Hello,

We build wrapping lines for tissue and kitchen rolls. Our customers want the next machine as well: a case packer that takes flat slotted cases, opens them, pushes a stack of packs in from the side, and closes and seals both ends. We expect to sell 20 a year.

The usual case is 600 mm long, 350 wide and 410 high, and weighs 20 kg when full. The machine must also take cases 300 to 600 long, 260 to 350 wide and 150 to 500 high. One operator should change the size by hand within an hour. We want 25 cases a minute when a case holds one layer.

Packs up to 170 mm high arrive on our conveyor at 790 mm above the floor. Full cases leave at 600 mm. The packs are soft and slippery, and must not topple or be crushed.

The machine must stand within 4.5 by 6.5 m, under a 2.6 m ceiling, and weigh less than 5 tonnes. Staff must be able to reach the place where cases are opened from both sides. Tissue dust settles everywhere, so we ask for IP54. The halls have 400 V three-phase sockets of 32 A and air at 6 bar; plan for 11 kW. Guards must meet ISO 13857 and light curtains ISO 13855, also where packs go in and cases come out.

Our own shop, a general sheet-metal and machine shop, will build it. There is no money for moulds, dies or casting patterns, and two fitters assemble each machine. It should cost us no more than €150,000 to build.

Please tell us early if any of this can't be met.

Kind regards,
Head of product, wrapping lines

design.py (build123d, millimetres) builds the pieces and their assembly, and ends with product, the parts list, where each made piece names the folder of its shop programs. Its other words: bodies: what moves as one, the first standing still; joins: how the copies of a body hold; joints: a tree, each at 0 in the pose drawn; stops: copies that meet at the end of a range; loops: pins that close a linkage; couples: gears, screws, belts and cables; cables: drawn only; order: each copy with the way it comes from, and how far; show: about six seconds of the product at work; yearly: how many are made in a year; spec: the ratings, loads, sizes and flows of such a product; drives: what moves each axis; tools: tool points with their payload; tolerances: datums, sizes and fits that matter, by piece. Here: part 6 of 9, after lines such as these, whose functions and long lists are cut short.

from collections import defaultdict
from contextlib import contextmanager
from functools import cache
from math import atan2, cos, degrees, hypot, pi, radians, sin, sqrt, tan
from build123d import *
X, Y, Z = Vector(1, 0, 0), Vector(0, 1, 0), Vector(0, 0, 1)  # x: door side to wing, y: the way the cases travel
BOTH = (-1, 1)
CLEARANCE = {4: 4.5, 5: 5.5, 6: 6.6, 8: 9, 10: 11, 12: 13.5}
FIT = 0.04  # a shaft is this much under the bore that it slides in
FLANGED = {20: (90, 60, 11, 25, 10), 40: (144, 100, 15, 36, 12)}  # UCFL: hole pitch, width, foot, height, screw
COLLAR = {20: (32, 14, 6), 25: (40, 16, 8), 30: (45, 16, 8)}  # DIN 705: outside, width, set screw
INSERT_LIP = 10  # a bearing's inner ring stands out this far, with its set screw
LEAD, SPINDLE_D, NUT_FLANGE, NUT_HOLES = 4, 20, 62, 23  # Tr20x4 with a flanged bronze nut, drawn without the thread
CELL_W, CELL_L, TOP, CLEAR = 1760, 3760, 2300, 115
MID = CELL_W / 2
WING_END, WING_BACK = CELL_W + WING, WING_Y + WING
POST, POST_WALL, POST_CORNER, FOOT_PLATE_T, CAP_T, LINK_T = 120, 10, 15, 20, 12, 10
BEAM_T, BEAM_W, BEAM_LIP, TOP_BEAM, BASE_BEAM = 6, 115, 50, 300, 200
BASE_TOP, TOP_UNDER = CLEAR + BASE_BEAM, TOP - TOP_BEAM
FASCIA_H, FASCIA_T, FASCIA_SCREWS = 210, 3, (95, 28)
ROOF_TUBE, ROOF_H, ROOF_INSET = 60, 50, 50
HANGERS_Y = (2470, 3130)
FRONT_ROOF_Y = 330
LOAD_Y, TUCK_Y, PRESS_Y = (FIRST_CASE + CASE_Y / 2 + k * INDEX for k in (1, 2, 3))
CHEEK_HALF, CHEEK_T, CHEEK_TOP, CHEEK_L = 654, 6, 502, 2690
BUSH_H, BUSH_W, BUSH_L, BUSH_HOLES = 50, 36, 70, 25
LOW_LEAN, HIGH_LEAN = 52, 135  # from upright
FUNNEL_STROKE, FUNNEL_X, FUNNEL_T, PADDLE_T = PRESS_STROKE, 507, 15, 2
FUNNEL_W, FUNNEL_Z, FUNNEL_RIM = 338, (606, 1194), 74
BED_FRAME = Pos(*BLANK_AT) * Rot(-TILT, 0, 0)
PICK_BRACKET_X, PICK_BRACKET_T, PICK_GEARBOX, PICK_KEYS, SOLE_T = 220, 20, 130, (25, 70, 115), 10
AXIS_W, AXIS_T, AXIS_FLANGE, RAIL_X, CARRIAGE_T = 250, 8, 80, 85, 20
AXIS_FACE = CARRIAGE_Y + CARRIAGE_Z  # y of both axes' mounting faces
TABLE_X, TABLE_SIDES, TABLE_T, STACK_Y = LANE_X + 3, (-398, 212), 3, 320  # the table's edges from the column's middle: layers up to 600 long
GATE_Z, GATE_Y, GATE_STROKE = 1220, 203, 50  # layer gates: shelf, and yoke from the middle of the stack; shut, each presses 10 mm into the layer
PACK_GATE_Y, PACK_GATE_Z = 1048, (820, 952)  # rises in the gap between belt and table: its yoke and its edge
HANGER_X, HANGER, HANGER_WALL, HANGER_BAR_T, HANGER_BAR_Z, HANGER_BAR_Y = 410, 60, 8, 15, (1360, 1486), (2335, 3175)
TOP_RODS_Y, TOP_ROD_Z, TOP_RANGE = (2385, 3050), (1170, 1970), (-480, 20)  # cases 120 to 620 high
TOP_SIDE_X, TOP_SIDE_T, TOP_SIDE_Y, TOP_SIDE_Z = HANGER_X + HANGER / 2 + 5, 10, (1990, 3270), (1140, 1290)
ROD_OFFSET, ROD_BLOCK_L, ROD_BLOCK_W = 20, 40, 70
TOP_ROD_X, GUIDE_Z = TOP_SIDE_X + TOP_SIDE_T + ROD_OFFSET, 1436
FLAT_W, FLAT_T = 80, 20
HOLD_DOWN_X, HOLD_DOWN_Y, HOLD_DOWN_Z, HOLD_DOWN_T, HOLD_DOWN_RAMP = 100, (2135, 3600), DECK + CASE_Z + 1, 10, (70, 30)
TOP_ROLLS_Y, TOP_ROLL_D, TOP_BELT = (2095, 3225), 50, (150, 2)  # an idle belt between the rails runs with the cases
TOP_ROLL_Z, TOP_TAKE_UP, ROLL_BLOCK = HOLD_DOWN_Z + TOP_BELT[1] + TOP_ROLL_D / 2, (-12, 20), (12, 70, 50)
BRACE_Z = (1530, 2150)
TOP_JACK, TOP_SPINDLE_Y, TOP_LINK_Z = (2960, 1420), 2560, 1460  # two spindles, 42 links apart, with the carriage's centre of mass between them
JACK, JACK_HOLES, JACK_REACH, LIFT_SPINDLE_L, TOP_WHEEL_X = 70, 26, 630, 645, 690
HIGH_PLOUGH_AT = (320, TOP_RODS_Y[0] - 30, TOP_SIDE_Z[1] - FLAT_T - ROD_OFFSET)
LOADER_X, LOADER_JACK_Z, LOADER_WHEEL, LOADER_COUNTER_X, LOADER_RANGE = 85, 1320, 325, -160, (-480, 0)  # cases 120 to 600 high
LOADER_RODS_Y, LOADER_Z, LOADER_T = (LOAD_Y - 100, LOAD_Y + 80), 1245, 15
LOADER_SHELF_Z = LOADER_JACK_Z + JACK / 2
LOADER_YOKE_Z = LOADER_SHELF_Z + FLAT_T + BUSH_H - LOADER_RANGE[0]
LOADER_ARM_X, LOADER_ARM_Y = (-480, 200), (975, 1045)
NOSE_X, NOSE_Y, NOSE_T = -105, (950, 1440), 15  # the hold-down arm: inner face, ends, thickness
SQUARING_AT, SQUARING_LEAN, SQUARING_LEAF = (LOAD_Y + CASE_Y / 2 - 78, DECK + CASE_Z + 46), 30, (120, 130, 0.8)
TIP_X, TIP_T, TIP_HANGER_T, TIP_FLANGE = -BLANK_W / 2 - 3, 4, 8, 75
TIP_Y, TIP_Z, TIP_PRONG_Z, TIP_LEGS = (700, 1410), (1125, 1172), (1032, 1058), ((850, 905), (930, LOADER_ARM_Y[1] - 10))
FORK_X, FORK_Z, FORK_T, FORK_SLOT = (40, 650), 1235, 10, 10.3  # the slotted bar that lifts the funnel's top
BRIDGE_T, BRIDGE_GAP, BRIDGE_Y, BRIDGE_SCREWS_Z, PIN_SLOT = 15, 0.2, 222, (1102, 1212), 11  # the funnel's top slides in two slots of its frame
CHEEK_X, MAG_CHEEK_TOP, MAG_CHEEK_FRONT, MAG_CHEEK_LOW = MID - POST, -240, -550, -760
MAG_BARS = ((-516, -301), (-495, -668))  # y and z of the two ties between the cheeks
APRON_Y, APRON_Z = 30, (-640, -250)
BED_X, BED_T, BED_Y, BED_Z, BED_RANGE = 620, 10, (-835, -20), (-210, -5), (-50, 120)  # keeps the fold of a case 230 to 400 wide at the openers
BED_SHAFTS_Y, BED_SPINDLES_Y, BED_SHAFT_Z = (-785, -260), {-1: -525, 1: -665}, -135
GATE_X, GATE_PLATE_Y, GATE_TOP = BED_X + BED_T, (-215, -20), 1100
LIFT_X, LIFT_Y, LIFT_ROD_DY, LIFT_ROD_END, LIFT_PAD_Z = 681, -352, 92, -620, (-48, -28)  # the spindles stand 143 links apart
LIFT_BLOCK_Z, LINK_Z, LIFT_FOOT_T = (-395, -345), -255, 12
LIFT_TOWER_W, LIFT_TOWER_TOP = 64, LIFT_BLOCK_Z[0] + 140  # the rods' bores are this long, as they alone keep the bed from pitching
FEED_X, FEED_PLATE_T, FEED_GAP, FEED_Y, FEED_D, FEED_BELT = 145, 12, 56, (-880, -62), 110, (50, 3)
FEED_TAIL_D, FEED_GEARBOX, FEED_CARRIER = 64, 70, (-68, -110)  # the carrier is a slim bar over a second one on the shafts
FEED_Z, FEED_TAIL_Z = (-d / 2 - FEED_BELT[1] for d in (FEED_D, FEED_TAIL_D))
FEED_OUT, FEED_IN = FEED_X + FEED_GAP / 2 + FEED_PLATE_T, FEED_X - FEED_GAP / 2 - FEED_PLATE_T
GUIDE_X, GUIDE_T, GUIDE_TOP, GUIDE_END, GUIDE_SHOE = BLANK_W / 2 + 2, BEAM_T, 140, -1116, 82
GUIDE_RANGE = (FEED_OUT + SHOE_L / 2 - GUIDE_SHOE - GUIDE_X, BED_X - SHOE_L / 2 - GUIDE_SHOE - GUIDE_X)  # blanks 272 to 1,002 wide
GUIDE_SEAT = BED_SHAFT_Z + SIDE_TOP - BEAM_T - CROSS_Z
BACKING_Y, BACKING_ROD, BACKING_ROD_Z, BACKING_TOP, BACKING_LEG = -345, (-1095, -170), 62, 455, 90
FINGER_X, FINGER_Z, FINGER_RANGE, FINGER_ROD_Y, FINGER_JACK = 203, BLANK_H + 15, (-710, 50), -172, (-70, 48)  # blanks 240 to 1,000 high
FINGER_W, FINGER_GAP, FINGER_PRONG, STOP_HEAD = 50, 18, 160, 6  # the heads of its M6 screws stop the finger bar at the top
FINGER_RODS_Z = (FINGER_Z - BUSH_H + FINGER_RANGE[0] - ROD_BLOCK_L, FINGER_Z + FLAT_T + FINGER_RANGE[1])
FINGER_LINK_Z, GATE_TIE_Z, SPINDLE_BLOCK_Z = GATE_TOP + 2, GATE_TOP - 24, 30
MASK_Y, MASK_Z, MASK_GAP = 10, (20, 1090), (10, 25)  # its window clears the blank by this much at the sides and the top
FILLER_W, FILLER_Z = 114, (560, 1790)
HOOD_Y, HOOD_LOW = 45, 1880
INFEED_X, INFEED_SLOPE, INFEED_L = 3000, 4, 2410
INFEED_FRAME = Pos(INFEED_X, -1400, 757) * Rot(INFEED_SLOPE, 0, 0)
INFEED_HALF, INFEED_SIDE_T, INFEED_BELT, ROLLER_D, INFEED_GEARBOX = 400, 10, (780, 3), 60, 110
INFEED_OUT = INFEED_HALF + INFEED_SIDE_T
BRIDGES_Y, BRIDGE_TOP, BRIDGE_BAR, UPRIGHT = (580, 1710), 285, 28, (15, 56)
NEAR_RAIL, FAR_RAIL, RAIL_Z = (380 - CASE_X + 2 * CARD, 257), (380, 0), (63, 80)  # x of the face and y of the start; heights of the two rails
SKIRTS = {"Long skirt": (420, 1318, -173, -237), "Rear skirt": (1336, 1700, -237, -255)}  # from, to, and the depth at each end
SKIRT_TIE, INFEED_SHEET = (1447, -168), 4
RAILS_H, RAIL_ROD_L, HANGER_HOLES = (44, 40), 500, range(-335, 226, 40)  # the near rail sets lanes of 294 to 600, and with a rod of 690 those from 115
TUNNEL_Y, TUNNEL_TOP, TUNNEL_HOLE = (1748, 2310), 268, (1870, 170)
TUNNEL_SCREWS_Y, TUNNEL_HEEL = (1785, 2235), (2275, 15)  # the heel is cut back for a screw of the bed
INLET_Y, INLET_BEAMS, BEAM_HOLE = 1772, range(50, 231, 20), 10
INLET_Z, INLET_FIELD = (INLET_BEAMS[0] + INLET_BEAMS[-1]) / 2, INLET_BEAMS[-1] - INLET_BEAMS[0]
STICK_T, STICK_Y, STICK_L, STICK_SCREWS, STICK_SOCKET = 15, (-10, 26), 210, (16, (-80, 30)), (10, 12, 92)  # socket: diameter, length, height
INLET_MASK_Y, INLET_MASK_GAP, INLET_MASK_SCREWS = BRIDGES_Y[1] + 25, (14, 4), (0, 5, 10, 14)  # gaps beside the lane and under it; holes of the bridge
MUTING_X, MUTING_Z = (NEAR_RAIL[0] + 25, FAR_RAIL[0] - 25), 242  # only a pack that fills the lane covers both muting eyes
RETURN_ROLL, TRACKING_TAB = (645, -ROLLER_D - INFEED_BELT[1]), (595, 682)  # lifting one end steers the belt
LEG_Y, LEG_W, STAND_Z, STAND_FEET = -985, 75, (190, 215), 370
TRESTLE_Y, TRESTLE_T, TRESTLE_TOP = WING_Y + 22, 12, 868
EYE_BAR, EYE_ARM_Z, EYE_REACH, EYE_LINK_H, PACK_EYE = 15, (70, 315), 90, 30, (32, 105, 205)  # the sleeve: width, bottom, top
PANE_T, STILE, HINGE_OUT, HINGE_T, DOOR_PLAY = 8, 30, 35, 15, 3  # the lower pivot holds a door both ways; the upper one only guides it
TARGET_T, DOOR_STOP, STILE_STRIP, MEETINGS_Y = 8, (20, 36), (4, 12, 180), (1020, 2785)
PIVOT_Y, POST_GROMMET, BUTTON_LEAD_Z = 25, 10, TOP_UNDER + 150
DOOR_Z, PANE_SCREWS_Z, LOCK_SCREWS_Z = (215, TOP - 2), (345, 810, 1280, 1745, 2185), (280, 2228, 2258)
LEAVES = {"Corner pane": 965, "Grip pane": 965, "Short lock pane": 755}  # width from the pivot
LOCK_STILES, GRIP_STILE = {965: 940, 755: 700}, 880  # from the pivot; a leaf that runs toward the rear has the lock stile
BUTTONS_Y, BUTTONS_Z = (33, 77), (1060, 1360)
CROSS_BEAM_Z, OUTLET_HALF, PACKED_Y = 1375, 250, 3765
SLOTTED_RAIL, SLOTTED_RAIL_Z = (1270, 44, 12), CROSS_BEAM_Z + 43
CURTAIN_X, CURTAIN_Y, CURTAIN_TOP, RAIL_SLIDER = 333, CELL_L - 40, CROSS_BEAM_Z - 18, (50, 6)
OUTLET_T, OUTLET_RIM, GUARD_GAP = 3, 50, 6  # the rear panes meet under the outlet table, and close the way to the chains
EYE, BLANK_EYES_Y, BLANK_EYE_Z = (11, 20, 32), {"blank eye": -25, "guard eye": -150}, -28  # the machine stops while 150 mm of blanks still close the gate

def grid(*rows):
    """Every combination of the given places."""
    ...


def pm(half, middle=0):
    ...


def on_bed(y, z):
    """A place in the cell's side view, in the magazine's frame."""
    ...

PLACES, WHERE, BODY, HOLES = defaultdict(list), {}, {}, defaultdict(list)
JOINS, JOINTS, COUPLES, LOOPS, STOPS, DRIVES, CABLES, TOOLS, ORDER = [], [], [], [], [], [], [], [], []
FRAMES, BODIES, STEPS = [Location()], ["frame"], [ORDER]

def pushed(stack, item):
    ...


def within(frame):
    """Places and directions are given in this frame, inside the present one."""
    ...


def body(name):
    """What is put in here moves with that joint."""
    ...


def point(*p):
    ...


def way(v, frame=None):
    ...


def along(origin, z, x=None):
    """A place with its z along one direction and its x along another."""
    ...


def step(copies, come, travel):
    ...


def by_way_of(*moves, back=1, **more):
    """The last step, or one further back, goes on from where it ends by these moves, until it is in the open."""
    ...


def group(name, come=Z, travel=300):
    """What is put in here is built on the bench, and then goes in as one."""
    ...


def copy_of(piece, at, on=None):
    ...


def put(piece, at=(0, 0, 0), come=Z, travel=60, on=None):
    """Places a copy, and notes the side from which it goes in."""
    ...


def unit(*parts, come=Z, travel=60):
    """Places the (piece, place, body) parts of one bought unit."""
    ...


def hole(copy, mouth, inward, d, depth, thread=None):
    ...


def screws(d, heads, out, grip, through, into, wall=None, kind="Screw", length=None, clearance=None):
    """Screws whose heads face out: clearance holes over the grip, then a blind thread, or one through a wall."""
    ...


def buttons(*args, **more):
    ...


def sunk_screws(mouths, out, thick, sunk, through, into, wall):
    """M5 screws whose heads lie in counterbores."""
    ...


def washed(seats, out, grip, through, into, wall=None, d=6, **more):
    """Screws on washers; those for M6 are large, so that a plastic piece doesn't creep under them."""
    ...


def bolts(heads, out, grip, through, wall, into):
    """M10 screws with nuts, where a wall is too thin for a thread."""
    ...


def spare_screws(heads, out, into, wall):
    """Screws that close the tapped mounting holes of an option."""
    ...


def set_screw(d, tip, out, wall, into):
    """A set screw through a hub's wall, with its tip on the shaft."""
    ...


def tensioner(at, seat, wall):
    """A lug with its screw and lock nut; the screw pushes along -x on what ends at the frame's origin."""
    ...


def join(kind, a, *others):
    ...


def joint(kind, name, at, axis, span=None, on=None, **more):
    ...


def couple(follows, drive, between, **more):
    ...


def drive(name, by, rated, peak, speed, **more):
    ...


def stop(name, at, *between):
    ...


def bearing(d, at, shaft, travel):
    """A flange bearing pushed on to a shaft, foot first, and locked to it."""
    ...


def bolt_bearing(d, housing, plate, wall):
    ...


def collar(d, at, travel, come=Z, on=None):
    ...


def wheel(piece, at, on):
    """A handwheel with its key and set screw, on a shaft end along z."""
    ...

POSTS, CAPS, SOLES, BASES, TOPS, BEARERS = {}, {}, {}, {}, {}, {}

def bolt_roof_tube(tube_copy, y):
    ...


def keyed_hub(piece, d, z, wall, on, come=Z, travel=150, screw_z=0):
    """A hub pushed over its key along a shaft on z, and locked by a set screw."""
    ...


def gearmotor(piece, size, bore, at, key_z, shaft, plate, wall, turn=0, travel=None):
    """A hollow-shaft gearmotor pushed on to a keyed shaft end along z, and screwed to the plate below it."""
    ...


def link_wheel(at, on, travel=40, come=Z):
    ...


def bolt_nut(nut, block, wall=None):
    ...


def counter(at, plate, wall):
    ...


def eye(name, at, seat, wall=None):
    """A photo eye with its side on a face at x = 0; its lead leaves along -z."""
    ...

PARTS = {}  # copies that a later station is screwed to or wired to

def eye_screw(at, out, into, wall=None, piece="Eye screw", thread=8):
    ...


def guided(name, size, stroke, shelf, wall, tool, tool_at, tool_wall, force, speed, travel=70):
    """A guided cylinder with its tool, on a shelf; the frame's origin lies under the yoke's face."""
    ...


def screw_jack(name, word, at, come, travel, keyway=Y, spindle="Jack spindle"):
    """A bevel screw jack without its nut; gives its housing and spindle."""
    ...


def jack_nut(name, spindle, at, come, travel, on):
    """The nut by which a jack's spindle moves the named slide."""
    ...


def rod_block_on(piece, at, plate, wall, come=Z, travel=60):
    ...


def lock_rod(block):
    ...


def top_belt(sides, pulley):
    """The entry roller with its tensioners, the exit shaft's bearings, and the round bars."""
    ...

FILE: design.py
def upper_carriage():
    name, outer = "upper carriage", HANGER_X + HANGER / 2
    hangers, bars, guides, clamps, sides = defaultdict(list), {}, {}, {}, {}
    bolt_roof_tube(put("Roof tube", (0, FRONT_ROOF_Y, TOP + ROOF_H / 2)), FRONT_ROOF_Y)
    for y in HANGERS_Y:
        with group(f"hanger frame {y}", travel=1000):
            roof = put("Roof tube", (0, y, TOP + ROOF_H / 2))
            for side in BOTH:
                hangers[side].append(put("Hanger", Pos(MID + side * HANGER_X, y, 0), -Z))
                join("weld", roof, hangers[side][-1])
        bolt_roof_tube(roof, y)
    with within(Pos(MID, 0, 0)):
        for side in BOTH:
            out, x = X * side, side * (outer + HANGER_BAR_T)
            bars[side] = put("Hanger bar", (min(x, side * outer), 0, 0), out)
            for hanger, y in zip(hangers[side], HANGERS_Y):
                screws(8, grid(x, y, (HANGER_BAR_Z[0] + 30, HANGER_BAR_Z[1] - 30)), out, HANGER_BAR_T, bars[side], hanger, HANGER_WALL)
            for y in TOP_RODS_Y:
                guides[side, y] = rod_block_on("Rod guide", along((x, y, GUIDE_Z), Z, out), bars[side], HANGER_BAR_T, X)
        with body(name):
            rods = {}
            for side, y in grid(BOTH, TOP_RODS_Y):
                with group(f"carriage rod {len(rods) + 1}", -Z, 560):
                    rods[side, y] = put("Carriage rod", (side * TOP_ROD_X, y, 0))
                    under = collar(20, along((side * TOP_ROD_X, y, GUIDE_Z - TOP_RANGE[1] - COLLAR[20][1]), Z, X * side), 260, -Z)
                over = collar(20, along((side * TOP_ROD_X, y, GUIDE_Z + ROD_BLOCK_L - TOP_RANGE[0]), Z, X * side), 40)
            for end, ring in zip(TOP_RANGE, (over, under)):
                stop(name, end, ring, guides[side, y])
            with group(name, -Z, 180):
                crosses = [put("Carriage cross bar", (0, y, TOP_SIDE_Z[1])) for y in TOP_RODS_Y]
                with within(along((0, TOP_ROLLS_Y[1], TOP_ROLL_Z), X, Y)), body(joint("hinge", "exit shaft", (0, 0, 0), Z)):
                    pulley = put("Exit drum")
                rails = {}
                for side in BOTH:
                    out, x = X * side, side * (TOP_SIDE_X + TOP_SIDE_T)
                    rails[side] = put("Top rail", (side * HOLD_DOWN_X, 0, 0), out, 410)
                    sides[side] = put("Carriage side", (min(x, side * TOP_SIDE_X), 0, 0), out)
                    for cross, y in zip(crosses, TOP_RODS_Y):
                        screws(8, grid(x, pm(26, y), TOP_SIDE_Z[1] - FLAT_T / 2), out, TOP_SIDE_T, sides[side], cross)
                        screws(6, grid(side * HOLD_DOWN_X, pm(25, y), TOP_SIDE_Z[1]), Z, FLAT_T, cross, rails[side])
                        clamps[side, y] = rod_block_on("Rod clamp", along((x, y, TOP_ROD_Z[0] + 20), Z, out), sides[side], TOP_SIDE_T, X)
                    spare_screws(grid(x, TOP_SIDE_Y[0] + 250, pm(20, sum(TOP_SIDE_Z) / 2)), out, sides[side], TOP_SIDE_T)
                    at = Vector(side * HIGH_PLOUGH_AT[0], *HIGH_PLOUGH_AT[1:])
                    seat = along((at.X, TOP_RODS_Y[0] - ROD_BLOCK_L / 2, at.Z + ROD_OFFSET), Y, -Z)
                    foot = rod_block_on("Rod clamp", seat, crosses[0], FLAT_T, X)
                    put("High plough", Pos(at) * Rot(0, -side * HIGH_LEAN, 0), Y, 60)
                    lock_rod(foot)
                top_belt(sides, pulley)
            for block in clamps.values():
                lock_rod(block)
            tops = []
            for y in TOP_RODS_Y:
                tops.append(put("Carriage top bar", (0, y, TOP_ROD_Z[1]), travel=25))
                for side in BOTH:
                    screws(8, [(side * TOP_ROD_X, y, TOP_ROD_Z[1] + FLAT_T)], Z, FLAT_T, tops[-1], rods[side, y])
        for side in BOTH:
            brace = put("Brace", (min(side * outer, side * (outer + 6)), 0, 0), X * side)
            by_way_of(Z * -200, X * (30 * side))
            for hanger, y, z in zip(hangers[side], HANGERS_Y, BRACE_Z):
                screws(8, [(side * (outer + 6), y, z)], X * side, 6, brace, hanger, HANGER_WALL)
                by_way_of(Y * -60)
        y, z = TOP_JACK
        housing, spindle = screw_jack(name, "Top", Pos(0, y, z), X, 380)
        links = [link_wheel(Pos(0, y, TOP_LINK_Z), f"{name} spindle", 620)]
        nut = jack_nut(name, spindle, along((0, y, TOP_ROD_Z[1] + FLAT_T), -Z, Y), Z, 100, name)
        joint("slide", name, (-TOP_ROD_X, TOP_RODS_Y[0], GUIDE_Z + ROD_BLOCK_L / 2), Z, TOP_RANGE, holds_by=[spindle, nut], after={"flap guide": 180})
        shelves = []
        for shelf_y in (y, TOP_SPINDLE_Y):
            shelves.append(put("Jack shelf", (0, shelf_y, z - JACK / 2), -Z, 40))
            for side in BOTH:
                screws(8, grid(side * (outer + HANGER_BAR_T), pm(35, shelf_y), z - JACK / 2 - FLAT_T / 2), X * side, HANGER_BAR_T, bars[side], shelves[-1])
        screws(6, grid(pm(JACK_HOLES), pm(JACK_HOLES, y), z - JACK / 2 - FLAT_T), -Z, FLAT_T, shelves[0], housing)
        second = joint("hinge", "second top spindle", (0, TOP_SPINDLE_Y, z), Z)
        with group(second, travel=30):
            put("Lift spindle", (0, TOP_SPINDLE_Y, z + 2 - JACK / 2), on=second)
            seat = bearing(20, Pos(0, TOP_SPINDLE_Y, z - JACK / 2), second, 700)
            links.append(link_wheel(Pos(0, TOP_SPINDLE_Y, TOP_LINK_Z), second, 620))
            second_nut = put("Spindle nut", along((0, TOP_SPINDLE_Y, TOP_ROD_Z[1] + FLAT_T), -Z, Y), Z, 100, name)
        bolt_bearing(20, seat, shelves[1], FLAT_T)
        couple(second, f"{name} spindle", links[::-1], belt=put("Top link chain", along((0, TOP_SPINDLE_Y, TOP_LINK_Z + 15.5), Z, Y), "wound"))
        yoke = put("Carriage yoke", (0, 0, TOP_ROD_Z[1] + FLAT_T), travel=100, on=name)
        by_way_of(Y * -900)
        for bar, rod_y in zip(tops, TOP_RODS_Y):
            screws(8, grid(pm(24), rod_y, TOP_ROD_Z[1] + 2 * FLAT_T), Z, FLAT_T, yoke, bar, FLAT_T)
        for copy in (nut, second_nut):
            bolt_nut(copy, yoke, FLAT_T)
            by_way_of(X * 60)
        counter(along((-outer - HANGER_BAR_T, y, z), -X, -Y), bars[-1], HANGER_BAR_T)
        wheel("Handwheel", along((-TOP_WHEEL_X, y, z), -X, Y), f"{name} wheel")


def loader_frame():
    """The plate that moves up and down over the case, with all that hangs on it."""
    top, front, middle = LOADER_Z + LOADER_T, LOADER_ARM_Y[0], sum(LOADER_ARM_Y) / 2
    plate = put("Loader frame")
    with group("hold-down arm", -Z, 80):
        arm = put("Hold down arm", (NOSE_X, 0, 0))
        with within(Pos(0, *SQUARING_AT) * Rot(-SQUARING_LEAN, 0, 0)):
            bar = put("Squaring bar", come=X)
            screws(6, grid(NOSE_X - NOSE_T, pm(8), FLAT_T / 2), -X, NOSE_T, arm, bar)
            buttons(5, grid((-45, 0, 45), 4, -SQUARING_LEAF[2]), -Z, SQUARING_LEAF[2], put("Squaring leaf", come=-Z), bar, length=12)
    screws(6, grid(NOSE_X - NOSE_T / 2, (middle + 20, LOAD_Y - 70), top), Z, LOADER_T, plate, arm)
    screws(6, grid((FORK_X[0] + 20, LOADER_ARM_X[1] - 25), front - FORK_T, top - LOADER_T / 2), -Y, FORK_T, put("Funnel fork", come=-Y), plate)
    with within(Pos(TIP_X - TIP_T, 0, 0)):
        with group("tip guide", -Z):
            hanger = put("Tip hanger")
            buttons(5, grid(-TIP_HANGER_T, [sum(leg) / 2 for leg in TIP_LEGS], (TIP_Z[0] + 9, TIP_Z[1] - 9)), -X, TIP_HANGER_T, hanger,
                put("Tip guide", (TIP_T, 0, 0), X, 40), TIP_T)
        washed(grid((TIP_FLANGE - 38, TIP_FLANGE - 16), middle, top), Z, LOADER_T, (), hanger, TIP_HANGER_T, d=8)
    return plate


def loader_head():
    name, deck, jack = "loader head", LOADER_SHELF_Z + FLAT_T, Vector(LOADER_X, LOAD_Y, LOADER_JACK_Z)
    under = LOADER_JACK_Z - JACK / 2 - LOADER_T
    with group(name, -Y, 140):
        shelf, bushes = put("Loader shelf", (LOADER_X, 0, 0)), []
        for y in LOADER_RODS_Y:
            bushes.append(put("Bush block", along((LOADER_X, y, deck + BUSH_H), -Z, Y)))
            screws(6, grid(pm(BUSH_HOLES, LOADER_X), y, LOADER_SHELF_Z), -Z, FLAT_T, shelf, bushes[-1])
        housing, spindle = screw_jack(name, "Loader", Pos(jack), -Z, 620)
        screws(6, grid(pm(JACK_HOLES, LOADER_X), pm(JACK_HOLES, LOAD_Y), deck), Z, FLAT_T, shelf, housing)
        collar(20, along((LOADER_COUNTER_X + 60, LOAD_Y, LOADER_JACK_Z), -X, Z), 180, on=f"{name} wheel")
        with group("wheel arm", -X, 150), within(along((LOADER_COUNTER_X, LOAD_Y, LOADER_JACK_Z - JACK / 2), X, Z)):
            arm, stand, reach = put("Wheel arm"), put("Spindle block", come=X), JACK / 2 + ROD_OFFSET
            washed(grid(reach, pm(24), ROD_BLOCK_L / 2), X, reach, stand, arm, LOADER_T)
        screws(6, grid(pm(JACK_HOLES, LOADER_X), pm(JACK_HOLES, LOAD_Y), under), -Z, LOADER_T, arm, housing)
        counter(along((LOADER_COUNTER_X, LOAD_Y, LOADER_JACK_Z), -X, -Z), stand, None)
        wheel("Handwheel", along(jack - X * LOADER_WHEEL, -X, Y), f"{name} wheel")
        with body(name):
            with group("loader frame", -Z, 600):
                plate, rods = loader_frame(), []
                for y in LOADER_RODS_Y:
                    rods.append(put("Long rod", (LOADER_X, y, LOADER_Z + LOADER_T)))
                    screws(8, [(LOADER_X, y, LOADER_Z)], -Z, LOADER_T, plate, rods[-1])
                ring = collar(20, Pos(LOADER_X, y, LOADER_SHELF_Z - LOADER_RANGE[1] - COLLAR[20][1]), 580)
            nut = jack_nut(name, spindle, along((LOADER_X, LOAD_Y, LOADER_YOKE_Z), -Z), Z, 80, name)
            yoke = put("Loader yoke", (LOADER_X, 0, 0))
            for rod, y in zip(rods, LOADER_RODS_Y):
                screws(8, [(LOADER_X, y, LOADER_YOKE_Z + FLAT_T)], Z, FLAT_T, yoke, rod)
            bolt_nut(nut, yoke, FLAT_T)
    screws(8, grid(pm(30, LOADER_X), (AXIS_FACE + 35, AXIS_FACE + 63), LOADER_SHELF_Z), -Z, FLAT_T, shelf, PARTS["pusher beam"], AXIS_T)
    joint("slide", name, (LOADER_X, LOADER_RODS_Y[1], deck + BUSH_H / 2), Z, LOADER_RANGE, holds_by=[spindle, nut])
    stop(name, LOADER_RANGE[0], yoke, bushes[1])
    stop(name, LOADER_RANGE[1], ring, shelf)
    pin = Vector(FUNNEL_X + FUNNEL_T + BRIDGE_GAP + BRIDGE_T / 2, LOAD_Y - FUNNEL_W / 2 - FUNNEL_RIM, FORK_Z)
    eye_screw(pin, -Y, PARTS["funnel top"])
    LOOPS.append({"between": [name, "funnel top"], "type": "slot", "at": point(pin.X, LOADER_ARM_Y[0] - FORK_T / 2, FORK_Z), "axis": way(Y), "along": way(X)})


def magazine_frame():
    cheeks, blocks = {}, {}
    for side, word in zip(BOTH, ("Near", "Far")):
        out, x = X * side, side * (CHEEK_X - CHEEK_T)
        cheeks[side] = put(f"{word} magazine cheek", come=-out)
        screws(10, [(x, *on_bed(y, z)) for y, z in grid(pm(25, POST / 2), (BASE_TOP + 35, BASE_TOP + 125))], -out, CHEEK_T, cheeks[side],
            POSTS["cell", (side + 1) // 2], POST_WALL)
        by_way_of(out * -60)
        blocks[side] = put("Lift block", along((side * LIFT_X, LIFT_Y, 0), Z, out), -out)
        buttons(8, grid(side * CHEEK_X, pm(50, LIFT_Y) + pm(105, LIFT_Y), sum(LIFT_BLOCK_Z) / 2), out, CHEEK_T, cheeks[side], blocks[side])
    return cheeks, blocks


def close_magazine_frame(cheeks):
    apron = put("Magazine apron", come=Y, travel=80)
    ties = []
    for y, z in MAG_BARS:
        ties.append(put("Magazine tie", (0, y, z), -Z, z - MAG_CHEEK_LOW + 35))
    for side, cheek in cheeks.items():
        for tie, (y, z) in zip(ties, MAG_BARS):
            buttons(8, grid(side * CHEEK_X, y, pm(15, z)), X * side, CHEEK_T, cheek, tie)
        buttons(5, grid(side * (CHEEK_X - CHEEK_T - 2), APRON_Y - 25, (APRON_Z[0] + 30, APRON_Z[1] - 30)), -X * side, 2, apron, cheek, CHEEK_T)


def feed_belts():
    head, plates, pulleys = along((0, FEED_Y[1], FEED_Z), -X, Y), {}, []
    joint("hinge", "feed", head.position, -X)
    with within(head):
        put("Feed shaft", on="feed")
    for side in BOTH[::-1]:
        out, inner, outer = X * side, FEED_IN + FEED_PLATE_T / 2, FEED_OUT - FEED_PLATE_T / 2
        plates[side, 0] = put("Feed plate", (side * inner, 0, 0), out, 130)
        if side > 0:
            motor = gearmotor("Feed gearmotor", FEED_GEARBOX, 20, head * Pos(0, 0, -FEED_IN), 50, "feed", plates[side, 0], FEED_PLATE_T, 90, 380)
        with within(head):
            pulleys.append(keyed_hub("Feed pulley", 20, -side * FEED_X, FEED_D / 2 - 10, "feed", -Z * side, 120))
        wear = put("Feed bed", (side * FEED_X, 0, 0))
        tail = along((side * FEED_X, FEED_Y[0], FEED_TAIL_Z), X, Y)
        name = joint("hinge", f"{'near' if side < 0 else 'far'} feed idler", tail.position, X)
        axle, idler = unit(("Feed idler axle", tail), ("Feed idler", tail, name), come=out)
        belt = put("Feed belt", tail, out, 130)
        plates[side, 1] = put("Feed plate", (side * outer, 0, 0), out, 60)
        for plate, x, face in ((plates[side, 0], FEED_IN, -out), (plates[side, 1], FEED_OUT, out)):
            buttons(8, grid(side * x, (FEED_Y[0] + 110, -430, FEED_Y[1] - 110) if x == FEED_OUT else (FEED_Y[0] + 150, -470), -20), face, FEED_PLATE_T, plate,
                wear)
            buttons(8, [(side * x, FEED_Y[0], FEED_TAIL_Z)], face, FEED_PLATE_T, plate, axle)
        bolt_bearing(20, bearing(20, along((side * FEED_OUT, FEED_Y[1], FEED_Z), out, Y), "feed", 45), plates[side, 1], FEED_PLATE_T)
        washed(grid(side * (FEED_OUT + 12), LIFT_Y, (BED_SHAFT_Z - 2, BED_SHAFT_Z - 23)), out, 12, put("Chain guide", (min(side * FEED_OUT, side * (FEED_OUT + 12)),
            LIFT_Y, 0), out), plates[side, 1], FEED_PLATE_T)
        if side < 0:
            for sensor, y in BLANK_EYES_Y.items():
                eye(sensor, along((-FEED_IN, y, BLANK_EYE_Z), Z, X), plates[side, 0])
        lip = put("Blank lip", (side * outer, 0, 0), Y)
        buttons(5, grid(side * outer, 2, (-24, -44)), Y, 2, lip, plates[side, 1])
        couple(name, "feed", (idler, pulleys[-1]), belt=belt)
    drive("feed", motor, 32, 60, 80)
    PARTS["feed motor"] = motor[0]
    return plates


def backing(side, guide):
    word, out, x = "near" if side < 0 else "far", X * side, side * (GUIDE_X + GUIDE_T + 16)
    name, ends = f"{word} backing", (BACKING_ROD[0] + 10, BACKING_ROD[1] - 10)
    span = (ends[0] + 38 - BACKING_Y, ends[1] - 38 - BACKING_Y)
    with group(name, out, 60):
        put("Backing rod", along((x, BACKING_ROD[0], BACKING_ROD_Z), Y))
        with within(along((x, BACKING_Y, BACKING_ROD_Z), Z, out)):
            slider = put("Backing slider", come=Y * side, travel=240, on=name)
        blocks = [put("Backing rod block", along((x, y, BACKING_ROD_Z), Z, out), Y * end, 30) for end, y in zip(BOTH, ends)]
        for block, y in zip(blocks, ends):
            set_screw(6, (x + side * (6 - FIT / 2), y, BACKING_ROD_Z), out, 7 + FIT / 2, block)
    for block, y in zip(blocks, ends):
        screws(5, grid(x + side * 13, y, pm(16, BACKING_ROD_Z)), out, 29, block, guide, GUIDE_T)
    with body(name), within(Pos(side * GUIDE_X, BACKING_Y, 0)):
        face = side * (GUIDE_T + 42)
        plate = put(f"{word.title()} backing plate", come=Z, travel=120)
        buttons(5, grid(face, pm(17), pm(16, BACKING_ROD_Z)), out, 5, plate, slider)
        grip = put("Handle", along((face, -20, 330), Z, out), out)
        buttons(6, grid(face - side * 5, -20, pm(90, 330)), -out, 5, plate, grip)
        tip = Vector(side * (GUIDE_T + 22 - FIT / 2), 0, BACKING_ROD_Z)
        hole(plate, Vector(face, 0, BACKING_ROD_Z), -out, CLEARANCE[8], 5)
        hole(slider, Vector(face - side * 5, 0, BACKING_ROD_Z), -out, 8, 17, "through")
        knob = put("Clamp knob", along(tip, out), out, 30)
    joint("slide", name, (x, BACKING_Y, BACKING_ROD_Z), Y, span, holds_by=[knob, f"Backing rod-{len(PLACES['Backing rod'])}"])
    for end, block in zip(span, blocks):
        stop(name, end, slider, block)


def magazine_bed(plates):
    shafts, shoes, sides, screws_of = [], defaultdict(list), {}, {}
    names = {-1: "near guide", 1: "far guide"}
    for y in BED_SHAFTS_Y:
        shafts.append(put("Bed shaft", along((0, y, BED_SHAFT_Z), X), -X, 850))
        for plate in plates.values():
            with pushed(FRAMES, WHERE[plate]):
                set_screw(6, (0, y, BED_SHAFT_Z - 15 + FIT / 2), -Z, 20 + FIT / 2, plate)
        for side, name in names.items():
            shoes[side].append(put("Slide shoe", (side * (GUIDE_X + GUIDE_SHOE), y, BED_SHAFT_Z), X * side, 180, name))
    for side, name in names.items():
        y, x = BED_SPINDLES_Y[side], side * (GUIDE_X + GUIDE_SHOE + 6)
        spindle = joint("hinge", f"{name} wheel", (0, y, BED_SHAFT_Z), X)
        screws_of[side] = unit(("Guide spindle", along((0, y, BED_SHAFT_Z), -X, Z), spindle),
            ("Spindle nut", along((x - side * 20, y, BED_SHAFT_Z), -X * side, Y), name), come=X * side, travel=920)
        shoes[side].append(put("Nut shoe", (x, y, BED_SHAFT_Z), X * side, 240, name))
        bolt_nut(screws_of[side][1], shoes[side][-1])
    for side, name in names.items():
        out, word = X * side, "Near" if side < 0 else "Far"
        sides[side] = put("Bed side", (side * (BED_X + BED_T / 2), 0, 0), out, 90)
        for shaft, y in zip(shafts, BED_SHAFTS_Y):
            screws(12, [(side * GATE_X, y, BED_SHAFT_Z)], out, BED_T, sides[side], shaft)
        for other, y in BED_SPINDLES_Y.items():
            bolt_bearing(20, bearing(20, along((side * GATE_X, y, BED_SHAFT_Z), out, Z), f"{names[other]} wheel", 80), sides[side], BED_T)
        joint("slide", name, (side * (GUIDE_X + GUIDE_SHOE), BED_SHAFTS_Y[0], BED_SHAFT_Z), out, GUIDE_RANGE)
        stop(name, GUIDE_RANGE[0], shoes[side][0], plates[side, 1])
        stop(name, GUIDE_RANGE[1], shoes[side][0], sides[side])
        couple(f"{name} wheel", name, screws_of[side], ratio=-side * 360 / LEAD, unit=True)
        with body(name):
            guide = PARTS[name] = put(f"{word} blank guide", (side * GUIDE_X, 0, 0))
            for block in shoes[side]:
                x, y, _ = (FRAMES[-1].inverse() * WHERE[block]).position
                screws(8, grid(x, pm(27, y), GUIDE_SEAT + GUIDE_T), Z, GUIDE_T, guide, block)
            backing(side, guide)
    for side, name in names.items():
        wheel("Handwheel", along((-GATE_X - 37, BED_SPINDLES_Y[side], BED_SHAFT_Z), -X, Z), f"{name} wheel")
    return sides


def gate_guides():
    """They are screwed on once the bed is in its place."""
    for side, word in zip(BOTH, ("Near", "Far")):
        with body(f"{word.lower()} guide") as name:
            upright = put(f"{word} gate guide", (side * GUIDE_X, 0, 0), X * side)
            buttons(6, grid(side * (GUIDE_X + GUIDE_T + 3), (-105, -40), (50, 120)), X * side, 3, upright, PARTS[name], GUIDE_T)


def gate(sides):
    name, plates, clamps, bushes = "finger bar", {}, {}, {}
    x, (y, z) = JACK / 2 - GATE_X, FINGER_JACK
    for side in BOTH:
        with group(f"gate upright {side + 2}", X * side, 120):
            plates[side] = put("Gate plate", (side * (GATE_X + BED_T / 2), 0, 0))
            spare_screws([(side * (GATE_X + BED_T), FINGER_ROD_Y, 685)], X * side, plates[side], BED_T)
            if side < 0:
                housing, spindle = screw_jack(name, "Finger", Pos(x, y, z), X, 200, spindle="Finger jack spindle")
                nut = jack_nut(name, spindle, along((x, y, FINGER_Z), -Z, Y), Z, 200, name)
                screws(6, grid(-GATE_X - BED_T, pm(JACK_HOLES, y), pm(JACK_HOLES, z)), -X, BED_T, plates[side], housing)
                counter(along((-GATE_X - BED_T, y, z), -X, -Y), plates[side], BED_T)
                wheel("Handwheel", along((x - 185, y, z), -X, Y), f"{name} wheel")
            else:
                second = joint("hinge", "second finger spindle", (-x, y, SPINDLE_BLOCK_Z + ROD_BLOCK_L / 2), Z)
                with within(along((GATE_X, y, SPINDLE_BLOCK_Z), Z, -X)):
                    reach = JACK / 2 + ROD_OFFSET
                    washed(grid(reach, pm(24), ROD_BLOCK_L / 2), X, reach, put("Spindle block", come=X), plates[side], BED_T)
                with group(second, travel=70):
                    put("Second finger spindle", (-x, y, 0), on=second)
                    collar(20, along((-x, y, SPINDLE_BLOCK_Z + ROD_BLOCK_L), Z, -X), 80, -Z, second)
                    second_nut = put("Spindle nut", along((-x, y, FINGER_Z), -Z, Y), Z, 200, name)
                collar(20, along((-x, y, SPINDLE_BLOCK_Z - 0.2), -Z, -X), 20, on=second)
        screws(8, grid(side * (GATE_X + BED_T), (-190, -45), (-185, -30)), X * side, BED_T, plates[side], sides[side], BED_T)
        clamps[side, 0] = rod_block_on("Rod clamp", along((side * GATE_X, FINGER_ROD_Y, FINGER_RODS_Z[0]), Z, -X * side), plates[side], BED_T, X)
    for side in BOTH:
        put("Finger rod", (side * (GATE_X - ROD_OFFSET), FINGER_ROD_Y, 0))
        lock_rod(clamps[side, 0])
    joint("slide", name, (ROD_OFFSET - GATE_X, FINGER_ROD_Y, FINGER_Z - BUSH_H / 2), Z, FINGER_RANGE, holds_by=[spindle, nut])
    with body(name), group(name, travel=200):
        bar = put("Finger bar", (0, 0, FINGER_Z))
        for side in BOTH:
            bushes[side] = put("Bush block", (side * (GATE_X - ROD_OFFSET), FINGER_ROD_Y, FINGER_Z - BUSH_H), -Z)
            heads = screws(6, grid(side * (GATE_X - ROD_OFFSET), pm(BUSH_HOLES, FINGER_ROD_Y), FINGER_Z + FLAT_T), Z, FLAT_T, bar, bushes[side])
            finger = put("Finger", (side * FINGER_X, 0, FINGER_Z), -Z)
            buttons(5, grid(pm(10, side * FINGER_X), FINGER_ROD_Y - 12, FINGER_Z - 2), -Z, 2, finger, bar)
            for x_spare in pm(10, side * FINGER_X / 2):  # the finger's place for narrow blanks
                hole(bar, Vector(x_spare, FINGER_ROD_Y - 12, FINGER_Z), Z, 5, 9.6, "blind")
    bolt_nut(nut, bar, FLAT_T)
    by_way_of(X * 80)
    bolt_nut(second_nut, bar, FLAT_T)
    by_way_of(X * -80)
    for side in BOTH:
        clamps[side, 1] = rod_block_on("Rod clamp", along((side * GATE_X, FINGER_ROD_Y, FINGER_RODS_Z[1] + STOP_HEAD), Z, -X * side), plates[side],
            BED_T)
    stop(name, FINGER_RANGE[0], bushes[1], clamps[1, 0])
    stop(name, FINGER_RANGE[1], heads[-1], clamps[1, 1])
    tie = put("Gate tie", (0, GATE_PLATE_Y[1] - 14, GATE_TIE_Z))
    for rest_x in pm(200):
        with within(Pos(rest_x, GATE_PLATE_Y[1] - 24, GATE_TIE_Z + 25)):
            washed(grid(pm(10), -66, -10), -Y, 66, put("Chain rest"), tie, FLAT_T, 8)
    bars = [put("Gate bar", (0, GATE_PLATE_Y[0], z), -Y) for z in (GATE_TOP - 55, GATE_TOP - 90)]
    for side, plate in plates.items():
        buttons(6, grid(side * (GATE_X + BED_T), GATE_PLATE_Y[1] - 14, pm(14, GATE_TIE_Z)), X * side, BED_T, plate, tie)
        for bar, z in zip(bars, (GATE_TOP - 55, GATE_TOP - 90)):
            screws(5, [(side * (GATE_X + BED_T / 2), GATE_PLATE_Y[0] - 15, z)], -Y, 15, bar, plate, length=20)
    links = [link_wheel(along((at, y, FINGER_LINK_Z + 25), -Z, -Y), on, come=-Z) for at, on in ((-x, second), (x, f"{name} spindle"))]
    couple(second, f"{name} spindle", links, belt=put("Link chain", (x, y, FINGER_LINK_Z), "wound"))
    spacers = {}
    for side in BOTH:
        spacers[side] = put("Mask bar", (side * (GATE_X + BED_T / 2), 0, 0), Y)
        by_way_of(Y * 300)
    mask = put("Gate mask", come=Y, travel=400)
    for side, plate in plates.items():
        seats = grid(side * (GATE_X + BED_T / 2), MASK_Y + PANE_T, range(MASK_Z[0] + 40, MASK_Z[1], 330))
        washed(seats, Y, MASK_Y + PANE_T - GATE_PLATE_Y[1], (mask, spacers[side]), plate)
        for back in (1, 2):
            by_way_of(Y * 300, back=back)


def bed_lift(sides):
    """The rods and spindles under the bed; gives the spindle and nut of each side, and the lower stops."""
    pairs, links, rings = {}, [], {}
    for side in BOTH:
        out, x = X * side, side * LIFT_X
        with group(f"lift pad {side + 2}", out, 60):
            pad = put("Lift pad", along((x, LIFT_Y, 0), Z, out))
            for y in pm(LIFT_ROD_DY, LIFT_Y):
                rod_copy = put("Lift rod", (x, y, 0), -Z)
                screws(10, [(x, y, LIFT_PAD_Z[1])], Z, FLAT_T, pad, rod_copy)
            rings[side] = collar(25, along((x, y, LIFT_TOWER_TOP - BED_RANGE[0]), Z, out), 340, -Z)
            top = LIFT_PAD_Z[1] + JACK / 2
            spindle = "bed spindle" if side < 0 else joint("hinge", "second bed spindle", (x, LIFT_Y, top), Z)
            if side < 0:
                housing, rod_copy = screw_jack("bed", "Bed", along((x, LIFT_Y, top), -Z, X), -Z, 600, -Z)
                screws(6, grid(pm(JACK_HOLES, x), pm(JACK_HOLES, LIFT_Y), LIFT_PAD_Z[0]), -Z, FLAT_T, pad, housing)
                wheel("Large handwheel", along((x - 125, LIFT_Y, top), -X, Z), "bed wheel")
            else:
                rod_copy = put("Lift spindle", (x, LIFT_Y, LIFT_ROD_END), -Z, 80, spindle)
                bolt_bearing(20, bearing(20, along((x, LIFT_Y, LIFT_PAD_Z[1]), Z, Y), spindle, 50), pad, FLAT_T)
            links.append(link_wheel(along((x, LIFT_Y, LINK_Z + 25), -Z, out), spindle, 400))
            at = Pos(x, LIFT_Y, LIFT_BLOCK_Z[1]) * Rot(0, 0, 90)
            pairs[side] = rod_copy, jack_nut("bed", rod_copy, at, -Z, 300, "frame") if side < 0 else put("Spindle nut", at, -Z, 300, "frame")
        screws(8, grid(side * BED_X, (LIFT_Y - 60, LIFT_Y + 60), sum(LIFT_PAD_Z) / 2), -out, BED_T, sides[side], pad)
    chain = put("Bed link chain", (-LIFT_X, LIFT_Y, LINK_Z), "wound")
    couple("second bed spindle", "bed spindle", links[::-1], belt=chain)
    return pairs, rings


def lift_foot(side, spindle):
    """The plate under a pair of the bed's rods, with the spindle's lower bearing."""
    with within(Pos(side * LIFT_X, LIFT_Y, 0)):
        seat = along((0, 0, LIFT_ROD_END), Z, Y * side)
        with group(f"lift foot {side + 2}", -Z, 45):
            plate = put("Lift foot")
            housing, ring = unit(("Housing 20", seat), ("Ring 20", seat, spindle))
            bolt_bearing(20, housing, plate, LIFT_FOOT_T)
        for k, y in enumerate(pm(LIFT_ROD_DY)):
            screws(10, [(0, y, LIFT_ROD_END - LIFT_FOOT_T)], -Z, LIFT_FOOT_T, plate, f"Lift rod-{side + 2 + k}")
        with within(seat):
            set_screw(6, (0, SPINDLE_D / 2 - FIT / 2, FLANGED[20][3] + INSERT_LIP / 2), Y, 7 + FIT / 2, ring)

def magazine():
    with within(BED_FRAME):
        cheeks, blocks = magazine_frame()
        with body("bed"), group("bed", travel=LIFT_TOWER_TOP - LIFT_ROD_END + 15):
            sides = magazine_bed(feed_belts())
            pairs, rings = bed_lift(sides)
        by_way_of(Y * -900)
        joint("slide", "bed", (-LIFT_X, LIFT_Y + LIFT_ROD_DY, sum(LIFT_BLOCK_Z) / 2), Z, BED_RANGE, holds_by=list(pairs[-1]))
        for side in BOTH:
            bolt_nut(pairs[side][1], blocks[side])
            by_way_of(X * (-80 * side))
            under = collar(25, along((side * LIFT_X, LIFT_Y + LIFT_ROD_DY, LIFT_BLOCK_Z[0] - BED_RANGE[1] - COLLAR[25][1]), Z, -X * side), 110, -Z, "bed")
            with body("bed"):
                lift_foot(side, BODY[pairs[side][0]])
        for end, ring in zip(BED_RANGE, (rings[1], under)):
            stop("bed", end, ring, blocks[1])
        gate_guides()
        with body("bed"):
            gate(sides)
        close_magazine_frame(cheeks)
    for side in BOTH:
        with within(Pos(MID + side * CHEEK_X, 0, 0)):
            panel = put("Near filler panel" if side < 0 else "Far filler panel", come=Y, travel=400)
            buttons(5, grid(-2 * side, 45, pm(560, sum(FILLER_Z) / 2) + (sum(FILLER_Z) / 2,)), -X * side, 2, panel, POSTS["cell", (side + 1) // 2], POST_WALL)
            by_way_of(Y * 100, X * (-150 * side))
    hood = put("Gate hood", come=Y, travel=130)
    buttons(5, grid((MID - 680, MID, MID + 680), HOOD_Y + 35, TOP_UNDER - 2), -Z, 2, hood, TOPS["cell", 0], BEAM_T)
    by_way_of(Y * 100)
    fascia = put("Fascia", (0, 0, TOP), -Y)
    for x, k in ((FASCIA_SCREWS[0], 0), (CELL_W - FASCIA_SCREWS[0], 1)):
        buttons(10, grid(x, -FASCIA_T, (TOP - FASCIA_SCREWS[1], TOP - FASCIA_H + FASCIA_SCREWS[1])), -Y, FASCIA_T, fascia, POSTS["cell", k], POST_WALL)
        for hole_x in pm(28, POST / 2 + k * (CELL_W - POST)):
            hole(POSTS["cell", k], Vector(hole_x, 0, TOP_UNDER + 18), Y, 7, POST_WALL)


def infeed():
    with within(Pos(INFEED_X, TRESTLE_Y, 0)):
        with group("trestle", -Y, 160):
            trestle, sole = put("Trestle"), put("Trestle foot", (0, TRESTLE_T / 2, BASE_TOP), Y)
            join("weld", trestle, sole)
            with within(along((TABLE_X - INFEED_X, TRESTLE_T / 2, PACK_GATE_Z[0]), Y, Z)):
                guided("pack gate", "Short", GATE_STROKE, trestle, TRESTLE_T, "Pack gate", (0, 0, 0), TABLE_T, 400, 300)
        screws(8, grid((-360, -280, 388), (30, 62), BASE_TOP + SOLE_T), Z, SOLE_T, sole, BASES["wing", 0], BEAM_T)
        by_way_of(Z * 100, Y * 77)
    with group("infeed", travel=90):
        with within(INFEED_FRAME):
            head, tail, sides, skirts = along((0, INFEED_L, 0), X, Y), along((0, 0, 0), X, Y), {}, {}
            joint("hinge", "infeed", head.position, -X)
            joint("hinge", "infeed tail", tail.position, -X)
            bed = put("Infeed bed")
            for side, word in zip(BOTH, ("Near", "Far")):
                out = X * side
                if side > 0:
                    drum = put("Infeed drum", head, out, 70, "infeed")
                    axle, roller = unit(("Infeed axle", tail), ("Infeed roller", tail, "infeed tail"), come=out)
                    belt = put("Infeed belt", tail, out, 950)
                sides[side] = put(f"{word} infeed side", (side * (INFEED_OUT - INFEED_SIDE_T / 2), 0, 0), out, 160)
                buttons(4, grid(side * INFEED_OUT, (250, 900, 1550, 2290), 4), out, INFEED_SIDE_T, sides[side], bed, INFEED_SHEET, clearance=5)
            for side, plate in sides.items():
                out = X * side
                tension = put("Tension plate", (side * (INFEED_OUT + 3), 0, 0), out)
                screws(10, [(side * (INFEED_OUT + 6), 0, 0)], out, 6 + INFEED_SIDE_T, (tension, plate), axle)
                washed(grid(side * (INFEED_OUT + 6), (56, 98), 0), out, 6, tension, plate, INFEED_SIDE_T, 8, length=16)
                for piece, (start, end, _, _) in list(SKIRTS.items())[0 if side < 0 else -1:]:
                    skirts[side] = put(piece, (side * (INFEED_HALF - INFEED_SHEET / 2), 0, 0), -Z)
                    buttons(4, grid(side * INFEED_OUT, (start + 60, end - 60), -32), out, INFEED_SIDE_T, plate, skirts[side], INFEED_SHEET)
            under = along((0, *RETURN_ROLL), X, Y)
            joint("hinge", "return roller", under.position, -X)
            return_axle, return_roller = unit(("Infeed axle", under), ("Infeed roller", under, "return roller"), come=-Z, travel=160)
            couple("return roller", "infeed", (return_roller, drum), belt=belt, crossed=True)
            for side, plate in sides.items():
                with within(along((side * INFEED_OUT, *RETURN_ROLL), X * side, -Z)):
                    screws(10, [Z * ROLL_BLOCK[0]], Z, ROLL_BLOCK[0] + INFEED_SIDE_T, put("Roller block", Rot(0, 0, 90)), return_axle)
                    if side < 0:
                        tensioner(Pos(ROLL_BLOCK[2] / 2, 0, 0), plate, INFEED_SIDE_T)
            spare_screws(grid(-INFEED_OUT, 170, (3, -25)), -X, sides[-1], INFEED_SIDE_T)
            tie = put("Skirt tie", along((0, *SKIRT_TIE), X), -Z, 120)
            for side in BOTH:
                cap = put("Skirt cap", along((side * INFEED_HALF, *SKIRT_TIE), X * side), X * side)
                screws(10, [(side * (INFEED_HALF + 30), *SKIRT_TIE)], X * side, 30 + INFEED_SHEET, (cap, skirts[side]), tie)
            bolt_bearing(20, bearing(20, along((-INFEED_OUT, INFEED_L, 0), -X, Z), "infeed", 45), sides[-1], INFEED_SIDE_T)
            motor = gearmotor("Infeed gearmotor", INFEED_GEARBOX, 20, head * Pos(0, 0, INFEED_OUT), 70, "infeed", sides[1], INFEED_SIDE_T, 180)
            couple("infeed tail", "infeed", (roller, drum), belt=belt)
            drive("infeed", motor, 24, 48, 840)  # 1,400 rpm through 10:1: 350 W, and 0.46 m/s at the belt
            PARTS["infeed motor"] = motor[0]
            lane_guides(sides)
        stand(sides)
    by_way_of(Y * -300)
    for side, plate in sides.items():
        screws(8, grid(INFEED_X + side * INFEED_OUT, TRESTLE_Y, (TRESTLE_TOP - 15, TRESTLE_TOP - 48)), X * side, INFEED_SIDE_T, plate, trestle)
        by_way_of(Y * -60)


def lane_guides(sides):
    uprights, bars = {}, []
    for y in BRIDGES_Y:
        for side, plate in sides.items():
            uprights[side, y] = put("Bridge upright", (side * (INFEED_OUT + UPRIGHT[0] / 2), y, 0), X * side)
            washed(grid(side * (INFEED_OUT + UPRIGHT[0]), y + 5, (14, -22)), X * side, UPRIGHT[0], uprights[side, y], plate, INFEED_SIDE_T, 8, length=25)
        for z in (BRIDGE_TOP - 1.5 * BRIDGE_BAR - 1, BRIDGE_TOP - BRIDGE_BAR / 2)[y == BRIDGES_Y[0]:]:
            bars.append(put("Bridge bar", Pos(0, y, z) * Rot(0, 0, 0 if len(bars) == 1 else 180), travel=100))
            for side in BOTH:
                screws(8, grid(side * (INFEED_OUT + UPRIGHT[0]), pm(15, y), z), X * side, UPRIGHT[0], uprights[side, y], bars[-1])
    far = put("Far rail", ((INFEED_OUT + FAR_RAIL[0]) / 2, 0, RAIL_Z[1]), -X)
    for y in BRIDGES_Y:
        screws(6, [(INFEED_OUT + UPRIGHT[0], y, RAIL_Z[1])], X, UPRIGHT[0], uprights[1, y], far)
    for y in (160, 486):
        bracket = put("Rail bracket", (INFEED_OUT, y, 0), X)
        screws(6, grid(INFEED_OUT + 8, pm(13, y), 0), X, 8, bracket, sides[1], INFEED_SIDE_T)
        screws(6, [(INFEED_OUT + 8, y, RAIL_Z[1])], X, 8, bracket, far)
    y, z = BRIDGES_Y[0], RAIL_Z[0] - 12
    rod_copy = put("Rail rod", along((NEAR_RAIL[0] - 12, y, z), -X), -X, 400)
    set_screw(6, (-INFEED_OUT - UPRIGHT[0] / 2, y + FIT / 2 - 8, z), -Y, UPRIGHT[1] / 2 - 8 + FIT / 2, uprights[-1, y])
    face, bar_z = BRIDGES_Y[1] - 25, BRIDGE_TOP - 1.5 * BRIDGE_BAR - 1
    hanger = put("Rail hanger", (NEAR_RAIL[0] - 12, face, bar_z), -Y)
    used = [x for x in HANGER_HOLES if x < NEAR_RAIL[0] - 24][-2:]
    washed(grid(used, face - 12, bar_z), -Y, 12, hanger, bars[1])
    for x in HANGER_HOLES:
        hole(bars[1], Vector(x, face, bar_z), Y, 6, 13.4, "blind")
    near = put("Near rail", (NEAR_RAIL[0], 0, RAIL_Z[0]), X)
    buttons(6, [(NEAR_RAIL[0], y, z)], X, 12, near, rod_copy)
    buttons(6, grid(NEAR_RAIL[0], face - 6, pm(12, RAIL_Z[0])), X, 12, near, hanger)
    with within(Pos(INFEED_OUT + UPRIGHT[0] / 2, BRIDGES_Y[0] + (UPRIGHT[1] + EYE_BAR) / 2, 0)):
        arm = put("Eye arm", come=X)
        screws(6, grid(0, EYE_BAR / 2, (110, 220)), Y, EYE_BAR, arm, uprights[1, BRIDGES_Y[0]])
        link = put("Eye link", (0, 0, EYE_ARM_Z[1]))
        screws(6, [(0, 0, EYE_ARM_Z[1] + EYE_LINK_H)], Z, EYE_LINK_H, link, arm)
        with group("pack eye", X, 60):
            stem = put("Eye arm", (0, EYE_REACH, 0))
            PARTS["pack eye"] = put("Pack eye", (0, EYE_REACH, 0), -Z, 140)
        screws(6, [(0, EYE_REACH, EYE_ARM_Z[1] + EYE_LINK_H + 10)], Z, EYE_LINK_H + 10, link, stem)
        set_screw(6, (0, EYE_REACH + EYE_BAR / 2, PACK_EYE[2] - 20), Y, (PACK_EYE[0] - EYE_BAR) / 2, PARTS["pack eye"])
    inlet_mask(bars[2])
    with group("tunnel"):
        tunnel = put("Tunnel")
        for side in BOTH:
            inlet_curtain(side, tunnel)
            with within(along((side * (INFEED_OUT + 2), *TUNNEL_HOLE), X * side)):
                buttons(5, [(61 * cos(radians(a)), 61 * sin(radians(a)), -2) for a in range(45, 360, 90)], -Z, 2, tunnel, put("Tunnel cover"), 8)
    for side, plate in sides.items():
        buttons(5, grid(side * (INFEED_OUT + 2), TUNNEL_SCREWS_Y, -8), X * side, 2, tunnel, plate, INFEED_SIDE_T)
    eye("gap eye", along((INFEED_HALF, INFEED_L + 50, 56), Z, -X), sides[1], INFEED_SIDE_T)


def inlet_mask(bar):
    """The mask with its two muting eyes, which look down on the packs; it is screwed to the row of holes in the back of the upper bridge bar."""
    with within(Pos(0, INLET_MASK_Y, 0)):
        with group("inlet mask", Y, 30):
            mask = put("Inlet mask")
            for side, x in zip(BOTH, MUTING_X):
                eye(("muting eye", side), along((x, BEAM_T, MUTING_Z), X, Y), mask, BEAM_T)
        by_way_of(Z * 300)
        heads = [Vector(-HANGER_HOLES[k], BEAM_T, BRIDGE_TOP - BRIDGE_BAR / 2) for k in INLET_MASK_SCREWS]
        for head in heads:
            hole(mask, head, -Y, CLEARANCE[6], BEAM_T)
        step([copy_of("Button screw M6x16", along(head, Y), BODY[bar]) for head in heads], Y, 18)


def inlet_curtain(side, tunnel):
    """The near stick stands inside the tunnel's wall. The far rail takes that room, so the far stick stands outside and looks through a slit."""
    heads = grid(-2 if side < 0 else STICK_T + 2, *STICK_SCREWS)
    with within(along((-INFEED_OUT if side < 0 else INFEED_OUT + 2 + STICK_T, INLET_Y, INLET_Z), -Z * side, -X * side)):
        stick = PARTS["inlet curtain", side] = put("Inlet light curtain", come=-X * side)
        buttons(5, heads, X * side, 2, tunnel, stick, STICK_T)


def stand(sides):
    with within(Pos(INFEED_X, LEG_Y, 0)):
        with group("stand bar", -Z):
            bar = put("Stand bar")
            for x in pm(STAND_FEET):
                hole(bar, Vector(x, 0, STAND_Z[0]), Z, 16, STAND_Z[1] - STAND_Z[0], "through")
                put("Stand foot", (x, 0, 0), -Z, 100)
                put("Nut M16", (x, 0, STAND_Z[1]), travel=80)
            legs = {side: put("Stand leg", (side * (INFEED_OUT + 5), 0, 0), X * side) for side in BOTH}
            for side, leg in legs.items():
                screws(8, grid(side * (INFEED_OUT + 10), pm(20), sum(STAND_Z) / 2), X * side, 10, leg, bar)
        for side, leg in legs.items():
            washed(grid(side * (INFEED_OUT + 10), -8, (790, 756)), X * side, 10, leg, sides[side], INFEED_SIDE_T, 8, length=20)


def pane_screws(seats, out, pane, into, wall=None, **more):
    washed(seats, out, PANE_T, pane, into, wall, kind="Button screw", **more)


def hang_door(name, pane, module, beam, post, y, hand):
    inward = X if beam == 3 else -X
    x = (0 if beam == 3 else CELL_W if module == "cell" else WING_END) - inward.X * HINGE_OUT
    second, stile = (LOCK_STILES[LEAVES[pane]], "Lock stile") if hand > 0 else (GRIP_STILE, "Grip stile")
    pivot, inner, plates = Vector(x, y, 0), STILE / 2 + PANE_T, []
    for z, out, beams, ends, wall in ((CLEAR, -Z, BASES, SOLES, FOOT_PLATE_T), (TOP, Z, TOPS, CAPS, CAP_T)):
        with within(along(pivot + Z * z, out, inward)):
            plates.append(put("Hinge plate", travel=20))
            screws(6, grid((HINGE_OUT + 25, HINGE_OUT + 46), 0, HINGE_T), Z, HINGE_T, plates[-1],
                *((beams[module, beam], BEAM_T) if post is None else (ends[module, post], wall)))
    latch = pivot + inward * inner + Y * (hand * (second - 45)) + Z * (TOP_UNDER + BEAM_T)
    with within(along(latch + inward * TARGET_T, Z, inward)):
        PARTS[name] = put("Door switch", come=-X, travel=80)
        screws(5, grid((22, 42), 0, -BEAM_T), -Z, BEAM_T, TOPS[module, beam], PARTS[name], length=12)
    if pane.startswith("Corner"):
        with within(along(pivot + inward * HINGE_OUT + Y * (hand * sum(BUTTONS_Y) / 2), Z, -inward)):
            PARTS[name + " buttons"] = put("Button strip", come=X)
            sunk_screws(grid(34, 0, (BUTTONS_Z[0] + 14, BUTTONS_Z[1] - 14)), X, 34, 6, PARTS[name + " buttons"], POSTS[module, post], POST_WALL)
            hole(POSTS[module, post], Z * (sum(BUTTONS_Z) / 2), -X, POST_GROMMET, POST_WALL)
        with within(along(pivot + inward * (HINGE_OUT + POST / 2) + Y * (hand * (POST - PIVOT_Y)) + Z * BUTTON_LEAD_Z, Y * hand)):
            hole(POSTS[module, post], Vector(), -Z, POST_GROMMET, POST_WALL)
            join("snap", POSTS[module, post], put("Post grommet", travel=25))
        by_way_of(inward * -POST)
    # Shut, the switch's magnet holds the door; its pivots are upright, so it stays where the hand leaves it
    joint("hinge", name, pivot + Z * CLEAR, Z * (hand * inward.X), (0, 90))
    with body(name):
        with group(name, -inward, 120):
            leaf = put(pane, along(pivot + inward * (inner - PANE_T / 2), Z, X * hand))
            for piece, at in ((stile, pivot + Y * (hand * second)), ("Hinge stile", pivot)):
                upright = put(piece, along(at, Z, inward), -inward)
                pane_screws([at + inward * inner + Z * z for z in PANE_SCREWS_Z + LOCK_SCREWS_Z * (piece == "Lock stile")], inward, leaf, upright)
                if piece == stile:
                    with within(along(at - inward * (STILE / 2) + Z * DOOR_Z[0], Z, -inward)):
                        buttons(4, grid(STILE_STRIP[0], 0, (20, STILE_STRIP[2] - 20)), X, STILE_STRIP[0], put("Stile strip", come=X), upright)
            with within(along(latch + Z * 100, Z, inward)):
                target = put("Door target", come=X)
                pane_screws(grid(-PANE_T, 0, pm(20)), -X, leaf, target, TARGET_T, length=16)
        eye_screw(pivot + Z * CLEAR, -Z, upright)
        eye_screw(pivot + Z * (TOP - DOOR_PLAY), Z, upright, piece="Long eye screw")
    with within(along(pivot - inward * 34 + Y * (hand * (STILE - DOOR_STOP[0]) / 2) + Z * TOP, -Z)):
        hole(plates[1], Vector(), -Z, 8, HINGE_T, "through")
        pin = put("Door stop", travel=20)
    stop(name, 0, target, PARTS[name])
    stop(name, 90, leaf, pin)


def outlet(beam):
    """The outlet table, and the light curtain that hangs across the mouth from the slotted rail."""
    (length, _, thick), face = SLOTTED_RAIL, CELL_L - BEAM_W
    front = face - thick - RAIL_SLIDER[1]
    with within(Pos(MID, 0, 0)):
        table = put("Outlet table", come=Y, travel=130)
        screws(6, grid(pm(OUTLET_HALF + 32), (CELL_L - 90, CELL_L - 30), BASE_TOP + OUTLET_T), Z, OUTLET_T, table, BASES["cell", 2], BEAM_T)
        rail = put("Slotted rail", (0, face, SLOTTED_RAIL_Z), -Y, 20)
        screws(6, grid(pm(length / 2 - 17), face - thick, pm(10, SLOTTED_RAIL_Z)), -Y, thick, rail, beam, BEAM_T)
        for side in BOTH:
            x = side * CURTAIN_X
            with group(f"light curtain {side + 2}", -Y, 130):
                slider, PARTS["curtain", side] = put("Rail slider", (x, 0, 0)), put("Light curtain", (x, CURTAIN_Y, 0), -Z)
                screws(5, grid(x, pm(7, CURTAIN_Y + STILE / 2), CURTAIN_TOP + RAIL_SLIDER[1]), Z, RAIL_SLIDER[1], slider, PARTS["curtain", side])
            bolts(grid(pm(12, x), front, SLOTTED_RAIL_Z), -Y, RAIL_SLIDER[1] + thick, slider, 0, rail)
